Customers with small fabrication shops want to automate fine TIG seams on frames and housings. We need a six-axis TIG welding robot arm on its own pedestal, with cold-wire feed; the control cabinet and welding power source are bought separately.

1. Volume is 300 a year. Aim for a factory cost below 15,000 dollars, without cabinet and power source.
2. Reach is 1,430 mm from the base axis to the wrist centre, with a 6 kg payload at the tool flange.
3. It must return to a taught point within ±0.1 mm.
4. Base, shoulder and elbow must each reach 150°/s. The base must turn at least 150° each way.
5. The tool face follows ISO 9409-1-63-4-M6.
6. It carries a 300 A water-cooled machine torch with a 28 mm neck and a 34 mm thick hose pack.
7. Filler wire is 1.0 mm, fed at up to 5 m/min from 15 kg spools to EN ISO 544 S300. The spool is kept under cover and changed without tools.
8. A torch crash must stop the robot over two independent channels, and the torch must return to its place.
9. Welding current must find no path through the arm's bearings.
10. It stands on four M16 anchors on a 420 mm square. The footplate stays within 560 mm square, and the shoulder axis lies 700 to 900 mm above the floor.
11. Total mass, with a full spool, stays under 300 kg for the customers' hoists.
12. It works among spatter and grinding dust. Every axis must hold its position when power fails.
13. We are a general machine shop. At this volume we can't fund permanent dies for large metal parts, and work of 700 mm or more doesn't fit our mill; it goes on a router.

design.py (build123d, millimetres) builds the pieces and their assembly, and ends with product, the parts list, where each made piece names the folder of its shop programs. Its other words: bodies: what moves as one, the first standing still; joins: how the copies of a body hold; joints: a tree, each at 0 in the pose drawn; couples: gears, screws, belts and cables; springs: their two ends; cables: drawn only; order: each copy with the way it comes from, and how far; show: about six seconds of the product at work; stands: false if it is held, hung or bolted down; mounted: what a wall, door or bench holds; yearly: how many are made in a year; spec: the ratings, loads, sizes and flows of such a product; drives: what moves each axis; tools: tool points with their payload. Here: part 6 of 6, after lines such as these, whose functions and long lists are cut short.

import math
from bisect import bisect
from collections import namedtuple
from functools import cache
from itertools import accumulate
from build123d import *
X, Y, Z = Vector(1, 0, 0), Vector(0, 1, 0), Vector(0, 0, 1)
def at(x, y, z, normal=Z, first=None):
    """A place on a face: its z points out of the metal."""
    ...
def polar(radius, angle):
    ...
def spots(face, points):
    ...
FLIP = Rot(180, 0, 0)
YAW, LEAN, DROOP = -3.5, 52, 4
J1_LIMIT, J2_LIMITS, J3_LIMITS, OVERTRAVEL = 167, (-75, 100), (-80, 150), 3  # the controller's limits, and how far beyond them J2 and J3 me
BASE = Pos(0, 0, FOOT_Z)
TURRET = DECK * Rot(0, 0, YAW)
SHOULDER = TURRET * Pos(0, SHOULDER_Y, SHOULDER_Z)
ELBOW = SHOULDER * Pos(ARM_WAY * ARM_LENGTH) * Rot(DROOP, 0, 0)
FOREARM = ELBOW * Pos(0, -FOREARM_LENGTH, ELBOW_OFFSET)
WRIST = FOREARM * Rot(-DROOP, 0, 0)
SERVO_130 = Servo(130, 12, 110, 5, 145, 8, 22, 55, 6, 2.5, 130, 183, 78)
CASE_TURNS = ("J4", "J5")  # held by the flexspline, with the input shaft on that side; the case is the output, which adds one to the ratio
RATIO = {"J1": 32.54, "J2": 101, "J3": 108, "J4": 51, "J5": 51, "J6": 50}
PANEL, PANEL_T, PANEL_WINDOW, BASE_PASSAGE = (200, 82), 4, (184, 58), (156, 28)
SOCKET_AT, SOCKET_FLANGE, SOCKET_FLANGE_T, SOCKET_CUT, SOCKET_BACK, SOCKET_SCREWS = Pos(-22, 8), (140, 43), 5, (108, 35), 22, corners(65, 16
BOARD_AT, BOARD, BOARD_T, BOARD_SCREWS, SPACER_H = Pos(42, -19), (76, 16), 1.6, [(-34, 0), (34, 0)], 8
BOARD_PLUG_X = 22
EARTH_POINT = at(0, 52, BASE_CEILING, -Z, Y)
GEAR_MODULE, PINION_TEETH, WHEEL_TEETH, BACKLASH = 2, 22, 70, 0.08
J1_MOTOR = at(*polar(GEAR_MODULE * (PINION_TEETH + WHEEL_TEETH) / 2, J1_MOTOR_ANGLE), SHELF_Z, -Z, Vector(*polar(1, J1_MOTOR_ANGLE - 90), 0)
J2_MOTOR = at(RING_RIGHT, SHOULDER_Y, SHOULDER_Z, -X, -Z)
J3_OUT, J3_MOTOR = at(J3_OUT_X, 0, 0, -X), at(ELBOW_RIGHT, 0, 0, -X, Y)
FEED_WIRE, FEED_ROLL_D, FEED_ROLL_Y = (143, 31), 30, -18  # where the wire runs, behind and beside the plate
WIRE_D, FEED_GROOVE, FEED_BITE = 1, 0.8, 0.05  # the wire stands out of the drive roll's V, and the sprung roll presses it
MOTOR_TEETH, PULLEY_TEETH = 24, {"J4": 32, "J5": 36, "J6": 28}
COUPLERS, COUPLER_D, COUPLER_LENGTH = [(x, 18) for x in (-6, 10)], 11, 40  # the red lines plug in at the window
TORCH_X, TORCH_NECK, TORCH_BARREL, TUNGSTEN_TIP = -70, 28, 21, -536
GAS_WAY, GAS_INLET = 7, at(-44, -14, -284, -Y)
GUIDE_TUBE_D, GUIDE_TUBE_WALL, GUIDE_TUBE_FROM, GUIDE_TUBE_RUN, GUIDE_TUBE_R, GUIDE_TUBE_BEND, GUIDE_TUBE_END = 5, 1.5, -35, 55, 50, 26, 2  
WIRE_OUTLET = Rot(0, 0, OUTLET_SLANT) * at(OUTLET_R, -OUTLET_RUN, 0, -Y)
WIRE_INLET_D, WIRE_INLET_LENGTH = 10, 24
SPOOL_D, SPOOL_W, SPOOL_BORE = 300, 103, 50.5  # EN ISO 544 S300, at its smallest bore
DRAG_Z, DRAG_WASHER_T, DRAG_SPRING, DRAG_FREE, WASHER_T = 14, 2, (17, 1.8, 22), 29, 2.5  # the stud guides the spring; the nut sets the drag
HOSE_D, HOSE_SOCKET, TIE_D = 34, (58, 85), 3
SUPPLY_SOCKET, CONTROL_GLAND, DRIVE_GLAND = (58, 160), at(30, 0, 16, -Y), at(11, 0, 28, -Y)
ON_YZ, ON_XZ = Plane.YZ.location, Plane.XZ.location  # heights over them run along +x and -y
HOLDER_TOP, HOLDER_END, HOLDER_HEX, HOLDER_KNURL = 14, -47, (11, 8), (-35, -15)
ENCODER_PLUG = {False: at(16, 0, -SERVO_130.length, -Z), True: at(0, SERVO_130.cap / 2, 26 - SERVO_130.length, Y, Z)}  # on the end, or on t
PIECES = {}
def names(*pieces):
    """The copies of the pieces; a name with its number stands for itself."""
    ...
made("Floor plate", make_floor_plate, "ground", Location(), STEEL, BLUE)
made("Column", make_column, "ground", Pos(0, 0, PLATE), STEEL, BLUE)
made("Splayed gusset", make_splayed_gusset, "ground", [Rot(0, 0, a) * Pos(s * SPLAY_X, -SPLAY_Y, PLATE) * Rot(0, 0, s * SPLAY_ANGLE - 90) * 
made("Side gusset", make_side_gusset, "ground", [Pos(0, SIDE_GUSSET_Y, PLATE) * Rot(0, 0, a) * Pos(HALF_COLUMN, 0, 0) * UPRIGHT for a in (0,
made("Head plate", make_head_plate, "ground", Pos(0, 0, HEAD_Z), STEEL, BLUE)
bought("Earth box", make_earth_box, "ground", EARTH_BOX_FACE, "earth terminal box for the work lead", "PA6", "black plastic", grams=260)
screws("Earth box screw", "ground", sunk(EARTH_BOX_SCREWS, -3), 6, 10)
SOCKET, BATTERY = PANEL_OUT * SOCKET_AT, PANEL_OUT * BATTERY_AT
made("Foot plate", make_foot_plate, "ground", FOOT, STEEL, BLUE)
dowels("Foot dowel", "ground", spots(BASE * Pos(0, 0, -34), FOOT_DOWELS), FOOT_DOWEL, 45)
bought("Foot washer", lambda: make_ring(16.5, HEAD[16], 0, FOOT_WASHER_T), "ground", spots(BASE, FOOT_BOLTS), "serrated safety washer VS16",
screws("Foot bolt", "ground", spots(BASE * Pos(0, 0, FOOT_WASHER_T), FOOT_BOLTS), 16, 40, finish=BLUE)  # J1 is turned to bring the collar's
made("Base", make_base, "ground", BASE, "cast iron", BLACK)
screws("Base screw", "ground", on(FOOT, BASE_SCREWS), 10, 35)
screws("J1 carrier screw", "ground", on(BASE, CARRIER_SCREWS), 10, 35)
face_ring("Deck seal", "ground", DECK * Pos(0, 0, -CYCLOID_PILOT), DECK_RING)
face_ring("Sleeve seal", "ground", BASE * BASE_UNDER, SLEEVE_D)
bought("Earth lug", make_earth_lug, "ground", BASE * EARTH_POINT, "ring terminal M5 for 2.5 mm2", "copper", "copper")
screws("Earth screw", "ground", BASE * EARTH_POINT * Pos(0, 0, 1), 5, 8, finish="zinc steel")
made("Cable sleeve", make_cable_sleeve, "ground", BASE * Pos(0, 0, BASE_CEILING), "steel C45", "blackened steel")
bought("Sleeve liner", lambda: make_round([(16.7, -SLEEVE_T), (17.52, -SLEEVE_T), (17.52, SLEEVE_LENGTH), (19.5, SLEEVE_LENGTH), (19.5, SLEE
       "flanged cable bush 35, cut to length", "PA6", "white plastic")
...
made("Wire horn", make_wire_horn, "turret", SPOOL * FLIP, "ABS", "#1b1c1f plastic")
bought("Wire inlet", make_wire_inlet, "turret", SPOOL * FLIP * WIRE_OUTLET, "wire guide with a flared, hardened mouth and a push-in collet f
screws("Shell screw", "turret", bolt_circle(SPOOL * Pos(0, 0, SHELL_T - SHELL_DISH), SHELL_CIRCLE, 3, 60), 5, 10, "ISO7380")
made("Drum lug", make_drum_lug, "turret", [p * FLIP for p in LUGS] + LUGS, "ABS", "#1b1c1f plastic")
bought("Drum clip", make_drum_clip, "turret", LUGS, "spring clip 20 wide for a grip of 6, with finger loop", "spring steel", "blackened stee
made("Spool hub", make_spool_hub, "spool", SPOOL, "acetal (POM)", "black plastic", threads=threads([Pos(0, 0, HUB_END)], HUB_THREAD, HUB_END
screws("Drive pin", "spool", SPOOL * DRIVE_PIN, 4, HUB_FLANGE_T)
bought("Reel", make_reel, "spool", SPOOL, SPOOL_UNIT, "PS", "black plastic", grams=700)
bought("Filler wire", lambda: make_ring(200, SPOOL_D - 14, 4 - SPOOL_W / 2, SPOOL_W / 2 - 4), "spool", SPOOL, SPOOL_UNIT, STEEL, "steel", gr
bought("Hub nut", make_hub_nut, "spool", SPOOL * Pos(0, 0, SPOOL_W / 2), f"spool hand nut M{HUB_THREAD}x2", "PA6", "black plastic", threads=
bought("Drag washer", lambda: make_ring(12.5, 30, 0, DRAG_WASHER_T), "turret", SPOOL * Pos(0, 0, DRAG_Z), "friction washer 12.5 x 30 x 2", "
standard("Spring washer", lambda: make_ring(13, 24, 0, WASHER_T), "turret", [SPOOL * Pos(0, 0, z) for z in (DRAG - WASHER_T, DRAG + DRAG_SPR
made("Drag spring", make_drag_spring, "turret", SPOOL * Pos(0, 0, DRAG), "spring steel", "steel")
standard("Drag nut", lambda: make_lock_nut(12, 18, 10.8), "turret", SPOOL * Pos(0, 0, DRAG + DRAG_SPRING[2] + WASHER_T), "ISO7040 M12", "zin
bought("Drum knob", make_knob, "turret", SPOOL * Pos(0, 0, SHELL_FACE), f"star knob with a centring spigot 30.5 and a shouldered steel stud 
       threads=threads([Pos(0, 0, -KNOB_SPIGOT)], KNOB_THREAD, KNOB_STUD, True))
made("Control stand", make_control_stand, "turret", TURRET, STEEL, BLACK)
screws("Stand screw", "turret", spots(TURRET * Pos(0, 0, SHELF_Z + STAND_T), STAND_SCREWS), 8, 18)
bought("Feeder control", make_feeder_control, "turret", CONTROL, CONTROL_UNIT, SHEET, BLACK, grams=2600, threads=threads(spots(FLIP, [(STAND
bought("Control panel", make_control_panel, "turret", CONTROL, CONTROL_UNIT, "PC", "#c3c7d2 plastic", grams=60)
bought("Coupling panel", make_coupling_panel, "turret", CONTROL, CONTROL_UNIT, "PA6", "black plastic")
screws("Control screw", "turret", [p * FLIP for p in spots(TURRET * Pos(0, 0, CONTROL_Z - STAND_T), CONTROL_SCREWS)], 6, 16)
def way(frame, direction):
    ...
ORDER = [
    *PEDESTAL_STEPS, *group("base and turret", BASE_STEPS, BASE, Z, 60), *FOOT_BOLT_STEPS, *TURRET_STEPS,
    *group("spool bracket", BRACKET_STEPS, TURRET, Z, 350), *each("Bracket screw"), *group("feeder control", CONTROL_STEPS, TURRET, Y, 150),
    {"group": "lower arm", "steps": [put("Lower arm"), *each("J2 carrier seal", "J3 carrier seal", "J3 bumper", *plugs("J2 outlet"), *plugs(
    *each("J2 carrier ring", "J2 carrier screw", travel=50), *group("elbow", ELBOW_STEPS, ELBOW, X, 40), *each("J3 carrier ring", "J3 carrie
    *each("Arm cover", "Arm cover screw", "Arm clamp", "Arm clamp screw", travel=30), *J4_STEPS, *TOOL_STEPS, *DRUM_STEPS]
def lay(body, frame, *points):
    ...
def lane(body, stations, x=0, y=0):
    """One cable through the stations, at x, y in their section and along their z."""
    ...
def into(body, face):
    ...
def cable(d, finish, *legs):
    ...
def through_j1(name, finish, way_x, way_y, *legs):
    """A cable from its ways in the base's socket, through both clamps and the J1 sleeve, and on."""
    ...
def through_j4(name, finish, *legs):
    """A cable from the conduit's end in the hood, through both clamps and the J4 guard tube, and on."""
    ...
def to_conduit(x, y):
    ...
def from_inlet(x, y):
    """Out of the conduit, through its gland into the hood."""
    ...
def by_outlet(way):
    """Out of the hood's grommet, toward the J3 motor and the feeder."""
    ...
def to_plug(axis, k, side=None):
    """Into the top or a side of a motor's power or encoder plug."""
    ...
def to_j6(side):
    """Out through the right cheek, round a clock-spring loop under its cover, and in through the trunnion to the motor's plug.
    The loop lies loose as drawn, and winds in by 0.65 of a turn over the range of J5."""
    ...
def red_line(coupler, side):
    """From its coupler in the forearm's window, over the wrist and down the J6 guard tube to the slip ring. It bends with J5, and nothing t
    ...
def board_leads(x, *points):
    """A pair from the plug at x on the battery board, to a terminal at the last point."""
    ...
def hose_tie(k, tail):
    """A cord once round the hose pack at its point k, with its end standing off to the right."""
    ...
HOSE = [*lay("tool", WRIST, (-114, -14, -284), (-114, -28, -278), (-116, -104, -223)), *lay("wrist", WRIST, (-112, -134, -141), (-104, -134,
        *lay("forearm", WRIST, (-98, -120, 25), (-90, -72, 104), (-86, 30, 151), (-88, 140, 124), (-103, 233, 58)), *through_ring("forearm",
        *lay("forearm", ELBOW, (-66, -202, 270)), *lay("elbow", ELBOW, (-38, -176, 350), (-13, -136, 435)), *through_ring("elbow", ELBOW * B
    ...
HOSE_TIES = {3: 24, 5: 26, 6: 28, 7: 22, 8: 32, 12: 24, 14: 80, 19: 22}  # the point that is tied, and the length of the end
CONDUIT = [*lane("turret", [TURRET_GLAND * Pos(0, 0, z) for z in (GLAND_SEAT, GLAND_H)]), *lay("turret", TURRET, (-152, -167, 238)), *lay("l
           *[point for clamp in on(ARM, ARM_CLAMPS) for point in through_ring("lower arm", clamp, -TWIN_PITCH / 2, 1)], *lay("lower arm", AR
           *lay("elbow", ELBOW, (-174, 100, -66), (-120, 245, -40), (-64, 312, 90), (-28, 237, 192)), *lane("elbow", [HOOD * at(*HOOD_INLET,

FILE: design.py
# The cabinet stands apart and is left out, with the fuse of each rail; its stop button opens both contactors of the drives' supply, cuts the feeder rail and drops the brakes.
# Its cable ends at the Robot socket, whose 94 ways and earth frame take 73 cores: 18 phases, 7 earths, 12 for brakes, 24 for encoders, 2 for their cell, 4 for the stop circuit and 6 for the feeder.
# No plug lies between the socket and the motors. The ten cables from there to the elbow are braided into two trunks, power and signals, and run through both glands and the conduit unbroken.
# Drive rail: six servo channels on three-phase 220 V, from the cabinet's transformer. Peak and wire: J1 and J2 23 A and J3 14 A on 1.5 mm2, J4 8 A on 0.75, J5 5 A on 0.5 and J6 3.5 A on 0.34 mm2.
# Earth: a lead from the socket to the base's Earth screw, and a core in each motor's power cable, which earths the link that carries it.
# Brake rail: 24 V 5 A, one relay output a brake (J1, J2 0.9 A; J3 0.5 A; J4 to J6 0.3 A), on a pair in each motor's power cable.
# Encoder rail: 5 V 1.2 A from the drives, with a serial pair to each drive's input; the 3.6 V cell keeps the turn counts through the Battery board, 0.3 mA.
# Feeder rail: 24 V 3 A, through a contact of the same contactors, to the Feeder control on a six-core cable. That cable also carries start and 0 to 10 V speed from the cabinet's outputs and ready
# to its input. A four-core cable takes the H-bridge's output and the tachometer's pair from the Feeder control through the conduit to the Feed drive.
# Stop circuit, 24 V 10 mA: each channel is a pair, by a coupler, a red line and two ways of the slip ring to one of the collision mount's two break contacts.
# Touch sensing is the power source's, through the welding cable and the tungsten.
# Welding current (300 A), gas and coolant come from the power source, which is left out with its hose, to the upper coupling behind the Feeder control, and go on from the lower one.
# The harness is torsion cable, good for 360 degrees a metre each way, and is threaded with its contacts crimped on and the plug shells off. Between its clamps 0.47 m twists with J1, and 0.55 m with J4.
POWER, SIGNAL, RED_LINE = "black rubber", "black plastic", "#b3242c plastic"

POWER_ENTRY, ENCODER_ENTRY = at(108, -42, -(SERVO_130.body + SERVO_130.length) / 2, -Y), at(0, 34, 23, Y)
CABLES = [
    through_j1("J1 power", POWER, -8, 11, lay("turret", TURRET, (88, -14, 183), (176, 12, 188), (221, 72, 240), (204, 79, 284)), into("turret", TURRET * J1_MOTOR * POWER_ENTRY)),
    through_j1("J1 encoder", SIGNAL, 6, 0, lay("turret", TURRET, (54, -35, 184), (91, -33, 230), (86, -26, 276)), into("turret", TURRET * J1_MOTOR * ENCODER_PLUG[True] * ENCODER_ENTRY)),
    through_j1("J2 power", POWER, -22, 0, lay("turret", TURRET, (100, -27, 180), (137, -41, 195)), into("turret", TURRET * J2_MOTOR * POWER_ENTRY)),
    through_j1("J2 encoder", SIGNAL, -20, -10, lay("turret", TURRET, (71, -40, 167), (168, -46, 237), (207, -68, 290)), into("turret", TURRET * J2_MOTOR * ENCODER_PLUG[False] * ENCODER_ENTRY)),
    through_j1("arm power", POWER, 28, -8, lay("turret", TURRET, (-65, 140, 295), (-90, 157, 268), (-138, 115, 207), (-146, 69, 197)), to_conduit(0, -7)),
    through_j1("arm signals", SIGNAL, 32, 8, lay("turret", TURRET, (-56, 139, 270), (-95, 146, 241), (-128, 107, 220), (-140, 55, 214)), to_conduit(0, 8)),
    through_j1("feeder control", POWER, 12, -11, lay("turret", TURRET, (-40, 115, 320), (-42, 123, 339), (-45, 130, 359)), into("turret", CONTROL * CONTROL_GLAND * Pos(0, 0, 12))),
    cable(3, "green plastic", lane("ground", [SOCKET * at(14, 12, -SOCKET_BACK, -Z)]), lay("ground", BASE, (4, 104, 77)), into("ground", BASE * EARTH_POINT * at(13, 0, 3.5, X))),  # earth
    cable(HOSE_D, SIGNAL, CONDUIT),  # round both trunks and the feed drive's cable
    cable(7, POWER, from_inlet(-4, 10), lay("elbow", HOOD, (-10, 13, 90), (10, 18, 81), (32, 24, 92), (40, 27, 120)), by_outlet(0),
          lay("elbow", ELBOW, (22, 112, 148), (30, 123, 110), (61, 121, 61), (108, 112, 36), (133, 88, 8)), to_plug("J3", 0)),  # J3 power
    cable(5, SIGNAL, from_inlet(3, 12), lay("elbow", HOOD, (-6, 18, 100), (10, 25, 94), (27, 30, 102)), by_outlet(1),
          lay("elbow", ELBOW, (14, 107, 150), (20, 111, 120), (52, 88, 60), (62, 64, 6), (70, 60, -34), (100, 62, -50), (141, 80, -35), (160, 80, -10)), to_plug("J3", 1)),  # J3 encoder
    cable(5, POWER, lane("turret", [CONTROL * DRIVE_GLAND * Pos(0, 0, 12)]), lay("turret", TURRET, (-88, 112, 362), (-130, 84, 296), (-156, 40, 226)), to_conduit(-11.5, 2), CONDUIT[2:-2],
          from_inlet(10, 8), lay("elbow", HOOD, (0, 10, 103), (13, 15, 97), (27, 20, 104)), by_outlet(2),
          lay("elbow", ELBOW, (18, 122, 156), (28, 140, 120), (56, 128, 61)), into("elbow", FEEDER * at(106, 12, 22, Y))),  # feed motor and tachometer
    cable(6, POWER, from_inlet(11, 0), lay("elbow", HOOD, (2, 0, 105), (16, 0, 99)), to_plug("J4", 0)),  # J4 power
    cable(5, SIGNAL, from_inlet(9, -8), lay("elbow", HOOD, (-4, -14, 105), (4, -30, 99), (20, -44, 109), (35, -30, 124)), to_plug("J4", 1, -X)),  # J4 encoder
    through_j4("J5 power", POWER, to_plug("J5", 0)),
    through_j4("J5 encoder", SIGNAL, lay("forearm", FOREARM, (12, 220, 19), (31, 208, 12)), to_plug("J5", 1)),
    through_j4("J6 power", POWER, lay("forearm", FOREARM, (19, 210, 24), (46, 198, 16), (55, 193, -10), (58, 191, -40)), to_j6(-1)),
    through_j4("J6 encoder", SIGNAL, lay("forearm", FOREARM, (17, 206, 29), (48, 201, 22), (58, 197, -11), (55, 197, -37)), to_j6(1)),
    *[through_j4(name, SIGNAL, lane("forearm", [coupler * Pos(0, 0, -COUPLER_LENGTH / 2)])) for name, coupler in zip(("left stop", "right stop"), spots(WINDOW, COUPLERS))],
    *[red_line(coupler, side) for coupler, side in zip(spots(WINDOW, COUPLERS), (-1, 1))],
    *board_leads(BOARD_PLUG_X, (0, 0, 22), (0, -16, 22)),  # cell to board
    *board_leads(-BOARD_PLUG_X, (0, 0, 20), (0, -19, 20), (0, -19, SOCKET_BACK - PANEL_T - SPACER_H - BOARD_T)),  # board to the encoder lines in the socket
    cable(HOSE_D, POWER, HOSE),
    *[hose_tie(k, tail) for k, tail in HOSE_TIES.items()],
    cable(5, POWER, lay("tool", WRIST, (-120, -14, -297), (-117, -8, -318), (-98, -1, -346), (TORCH_X - 19, 0, -366), (TORCH_X - 19, 0, -376), (TORCH_X - 19, 0, -392), (TORCH_X - 19, 0, -440), (TORCH_X - 20, 0, -485), (TORCH_X - 12, 0, -509))),  # to the starting ring
    cable(WIRE_D, "steel", lay("turret", SPOOL * FLIP, *[polar(SPOOL_D / 2 - 6.5, angle) for angle in (52, 39)]), lay("turret", SPOOL * FLIP * WIRE_OUTLET, (0, 0, 6), (0, 0, WIRE_INLET_LENGTH + 2))),  # filler wire off the spool
    cable(6, SIGNAL, lane("turret", [SPOOL * FLIP * WIRE_OUTLET * Pos(0, 0, WIRE_INLET_LENGTH + z) for z in (2, 22)]), lay("turret", TURRET, (-280, 450, 110), (-235, 620, 205), (-190, 715, 440)),
          lay("elbow", ELBOW, (-140, 440, -30), (-50, 380, 120), (35, 255, 175), (70, 165, 112)), lay("elbow", FEEDER, (FEED_WIRE[0], 40, FEED_WIRE[1]), (FEED_WIRE[0], 22, FEED_WIRE[1]))),  # its liner, 1.5 m, with slack for J2 and J3
    cable(WIRE_D, "steel", lay("elbow", FEEDER, (FEED_WIRE[0], 22, FEED_WIRE[1]), (FEED_WIRE[0], -58, FEED_WIRE[1]))),  # filler wire between the rolls
    # The wire conduit to the guide is 1.55 m long
    cable(8, "#f0582a plastic", lay("elbow", FEEDER, (FEED_WIRE[0], -58, FEED_WIRE[1]), (FEED_WIRE[0], -70, FEED_WIRE[1])), lay("elbow", WRIST, (75, 844, -276), (72, 960, -295), (68, 1068, -320), (58, 1090, -383), (44, 1032, -430)),
          lay("forearm", WRIST, (45, 800, -407), (49, 500, -366), (51, 260, -334)), lay("wrist", WRIST, (36, 115, -334)), lay("tool", WIRE_GUIDE, (-5, 14, 62), (0, 0, HOLDER_TOP + 18), (0, 0, HOLDER_TOP + 3))),
    cable(WIRE_D, "steel", lay("tool", WIRE_GUIDE * Pos(0, 0, GUIDE_TUBE_FROM - GUIDE_TUBE_RUN) * Pos(-GUIDE_TUBE_R, 0, 0) * Rot(0, GUIDE_TUBE_BEND, 0) * Pos(GUIDE_TUBE_R, 0, 0), (0, 0, 0), (0, 0, -GUIDE_TUBE_END - 16)))]  # filler wire at the arc

AXES = list(RATIO)
ABOVE_START, ABOVE_END = (-15.8, 87.3, 50.8, 33.9, -46, -47.1), (15.6, 83.9, 45.5, 24.3, -59.6, -11)
SEAM = [(-15.3, 94.1, 53.2, 37.1, -49.7, -50.7), (-8, 90.7, 47.6, 38.4, -54.6, -45.9), (-0.3, 89, 44.9, 38, -58.6, -38.9), (7.6, 89.1, 45, 35.1, -61.8, -29.2), (15.2, 90.8, 47.8, 29.2, -63.6, -16.6)]
SHOW = [
    {"move": {"J3": 30, "J5": -20}, "seconds": 0.5}, {"move": dict(zip(AXES, ABOVE_START)), "seconds": 1.1}, {"move": dict(zip(AXES, SEAM[0])), "seconds": 0.4},
    *[{"move": {**dict(zip(AXES, pose)), "wire feed": 180 * k, "spool": 19 * k}, "seconds": 0.6, "steady": True} for k, pose in enumerate(SEAM) if k],
    {"move": dict(zip(AXES, ABOVE_END)), "seconds": 0.4}, {"move": {**dict.fromkeys(AXES, 0), "J3": 30, "J5": -20}, "seconds": 1.1}, {"move": {"J3": 0, "J5": 0}, "seconds": 0.5}]

# ======== Product ========


def hinge(name, on_body, moves, place, limits=None, **more):
    return {"name": name, "type": "hinge", "on": on_body, "moves": moves, "at": list(place.position), "axis": way(place, Z), **({"range": limits} if limits else {}), **more}


def drive(axis, rated, peak, speed):
    return {"joint": axis, "by": [f"{axis} motor housing-1", f"{axis} motor rotor-1"], "rated": rated, "peak": peak, "speed": speed, "brake": True}


def reduction(joint, axis, between, sign):
    return {"follows": joint, "drive": axis, "ratio": sign * RATIO[axis], "between": names(*between), "unit": True}


J3_POSE, J5_POSE = -LEAN - DROOP, 90 - DROOP
BODIES = {}

for name, piece in PIECES.items():
    BODIES.setdefault(piece.body, []).extend(names(name))
PRESSED = [("Foot dowel", "Foot plate"), ("J1 bearing inner ring", "J1 input gear"), ("J1 lip seal", "Turret"),
           ("Cheek dowel", "Forearm"), ("J5 bearing inner ring", "Wrist body"), ("Tool dowel", "Insulating disc"), ("Sleeve liner", "Cable sleeve"),
           ("Hood grommet", "Elbow hood"), ("Window seal", "Forearm"), ("J1 bumper", "Base"), ("J3 bumper", "Lower arm"), ("J4 bearing inner ring", "J4 hub"),
           ("Trunnion bush", "Wrist body"), *[(f"{axis} motor plug", f"{axis} motor housing") for axis in AXES[2:]], ("Key hole plug", "J6 housing"), ("Forearm plug", "Forearm"), ("Disc insert", "Insulating disc"), ("Insert plug", "Insulating disc"), ("Adapter dowel", "Mount adapter"),
           ("Post dowel", "Torch post"), ("Link dowel-1", "Cross clamp"), ("Link dowel-2", "Torch clamp"), ("J4 tension pin", "Elbow housing"), ("Line coupler", "Window seal"),
           ("J6 guard tube", "Wrist body"), ("Line seal", "J6 guard tube"), ("Slip ring stator", "J6 guard tube"), ("Slip ring rotor", "Mount switch")]
WELDED = [("Column", "Floor plate"), ("Head plate", "Column"), ("Splayed gusset", "Floor plate"), ("Splayed gusset", "Column"), ("Side gusset", "Floor plate"), ("Side gusset", "Column"),
          ("Stop dog", "Collar plate")]
CLAMPED = [("Cross clamp", "Torch post"), ("Torch clamp", "Torch head"), ("Guide clamp", "Torch barrel"), ("Lead strap", "Torch barrel")]  # the strap grips by its stretch

product = {
    "name": "Six-axis TIG welding robot",
    "yearly": 300,
    "pieces": {name: piece.facts for name, piece in PIECES.items()},
    "bodies": BODIES,
    "joins": [[a, b, kind] for kind, pairs in (("weld", WELDED), ("press", PRESSED), ("clamp", CLAMPED), ("solder", [("Guide tube", "Guide holder"), ("Link pin", "Cross clamp")]),
                                             ("glue", [("Link pin", "Torch clamp"), ("Wire horn", "Drum shell-1"), ("Wire inlet", "Wire horn")])) for one, other in pairs for a in names(one) for b in names(other)]
    + [[f"Drum lug-{k + 1}", f"Drum shell-{k // 2 + 1}", "glue"] for k in range(4)] + [[f"Drum clip-{k % 2 + 1}", f"Drum lug-{k + 1}", "snap"] for k in range(4)]
    + [["Control panel-1", "Feeder control-1", "glue"], ["Coupling panel-1", "Feeder control-1", "glue"]] + [[*pair, "glue"] for pair in zip(names("J2 bumper"), names("J2 bumper plate"))],
    "joints": [
        hinge("J1", "ground", "turret", TURRET, [-J1_LIMIT - YAW, J1_LIMIT - YAW]),
        hinge("J2", "turret", "lower arm", SHOULDER * ON_YZ, [LEAN + limit for limit in J2_LIMITS]),
        hinge("J3", "lower arm", "elbow", ELBOW * at(0, 0, 0, -X), [limit - J3_POSE for limit in J3_LIMITS], after={"J2": LEAN + 10, "J5": -140}),  # J3 isn't locked; with the arm 10 degrees forward and the wrist raised, the torch clears the turret and the boom the feeder control
        hinge("J4", "elbow", "forearm", J4_HUB, [-190, 190]),
        hinge("J5", "forearm", "wrist", FOREARM * ON_YZ, [-105 - J5_POSE, 130 - J5_POSE]),
        hinge("J6", "wrist", "tool", J6_UNIT, [-210, 210]),
        hinge("J1 input", "turret", "J1 input", TURRET),
        hinge("J1 rotor", "turret", "J1 rotor", TURRET * J1_MOTOR * FLIP),
        hinge("J2 rotor", "turret", "J2 rotor", TURRET * J2_MOTOR * FLIP),
        hinge("J3 rotor", "elbow", "J3 rotor", ELBOW * J3_MOTOR),
        hinge("J4 input", "elbow", "J4 input", J4_HUB),
        hinge("J4 rotor", "elbow", "J4 rotor", J4_MOTOR),
        hinge("J5 input", "forearm", "J5 input", J5_UNIT * FLIP),
        hinge("J5 rotor", "forearm", "J5 rotor", J5_MOTOR * FLIP),
        hinge("J6 input", "wrist", "J6 input", J6_UNIT),
        hinge("J6 rotor", "wrist", "J6 rotor", J6_MOTOR),
        hinge("wire feed", "elbow", "feed roll", FEED_ROLL),
        hinge("spool", "turret", "spool", SPOOL, holds_by=names("Drag washer", "Spool hub"))],
    "couples": [
        reduction("J1 input", "J1", ["J1 input gear", "J1 reducer carrier"], -1),
        {"follows": "J1 rotor", "drive": "J1 input", "ratio": -WHEEL_TEETH / PINION_TEETH, "between": names("Pinion", "Centre wheel")},
        reduction("J2 rotor", "J2", ["J2 input gear", "J2 reducer carrier"], 1),
        reduction("J3 rotor", "J3", ["J3 input gear", "J3 reducer carrier"], -1),
        *[reduction(f"{axis} input", axis, [f"{axis} wave generator", f"{axis} reducer case"], 1) for axis in CASE_TURNS],
        reduction("J6 input", "J6", ["J6 wave generator", "J6 flexspline"], -1),
        *[{"follows": f"{axis} rotor", "drive": f"{axis} input", "between": names(f"{axis} motor pulley", f"{axis} pulley"), "belt": f"{axis} belt-1"} for axis in PULLEY_TEETH]],
    "drives": [drive("J1", 490, 1225, 169), drive("J2", 600, 1500, 169), drive("J3", 245, 612, 169), drive("J4", 29, 89, 280), drive("J5", 25, 56, 240), drive("J6", 13, 39, 520),
               {"joint": "wire feed", "by": names("Feed drive", "Feed roll"), "rated": 2, "peak": 4, "speed": 380, "brake": False}],
    "tools": [{"on": "Tool flange-1", "at": list(TOOL_FACE.position), "payload_kg": 6}],
    "springs": [{"copy": "Drag spring-1", **{end: ["turret", list((SPOOL * Pos(0, 0, z)).position)] for end, z in (("from", DRAG), ("to", DRAG + DRAG_SPRING[2]))}}],
    "cables": CABLES,
    "order": ORDER,
    "show": SHOW,
    "stands": False,
    "mounted": ["Floor plate-1"],
    "spec": {"grams": 255000,
             "loads": [{"on": "Spindle-1", "newtons": 440, "way": way(TURRET, Y), "at": list(SPOOL.position)}],  # the full spool in a stop of J1 at its peak torque
             "flows": [{"of": "argon", "bar": 0.1, "in": list((TORCH * GAS_INLET * Pos(0, 0, -2)).position), "out": list((TORCH * Pos(3.5, 0, -527)).position), "bore": 1.2}]},
}
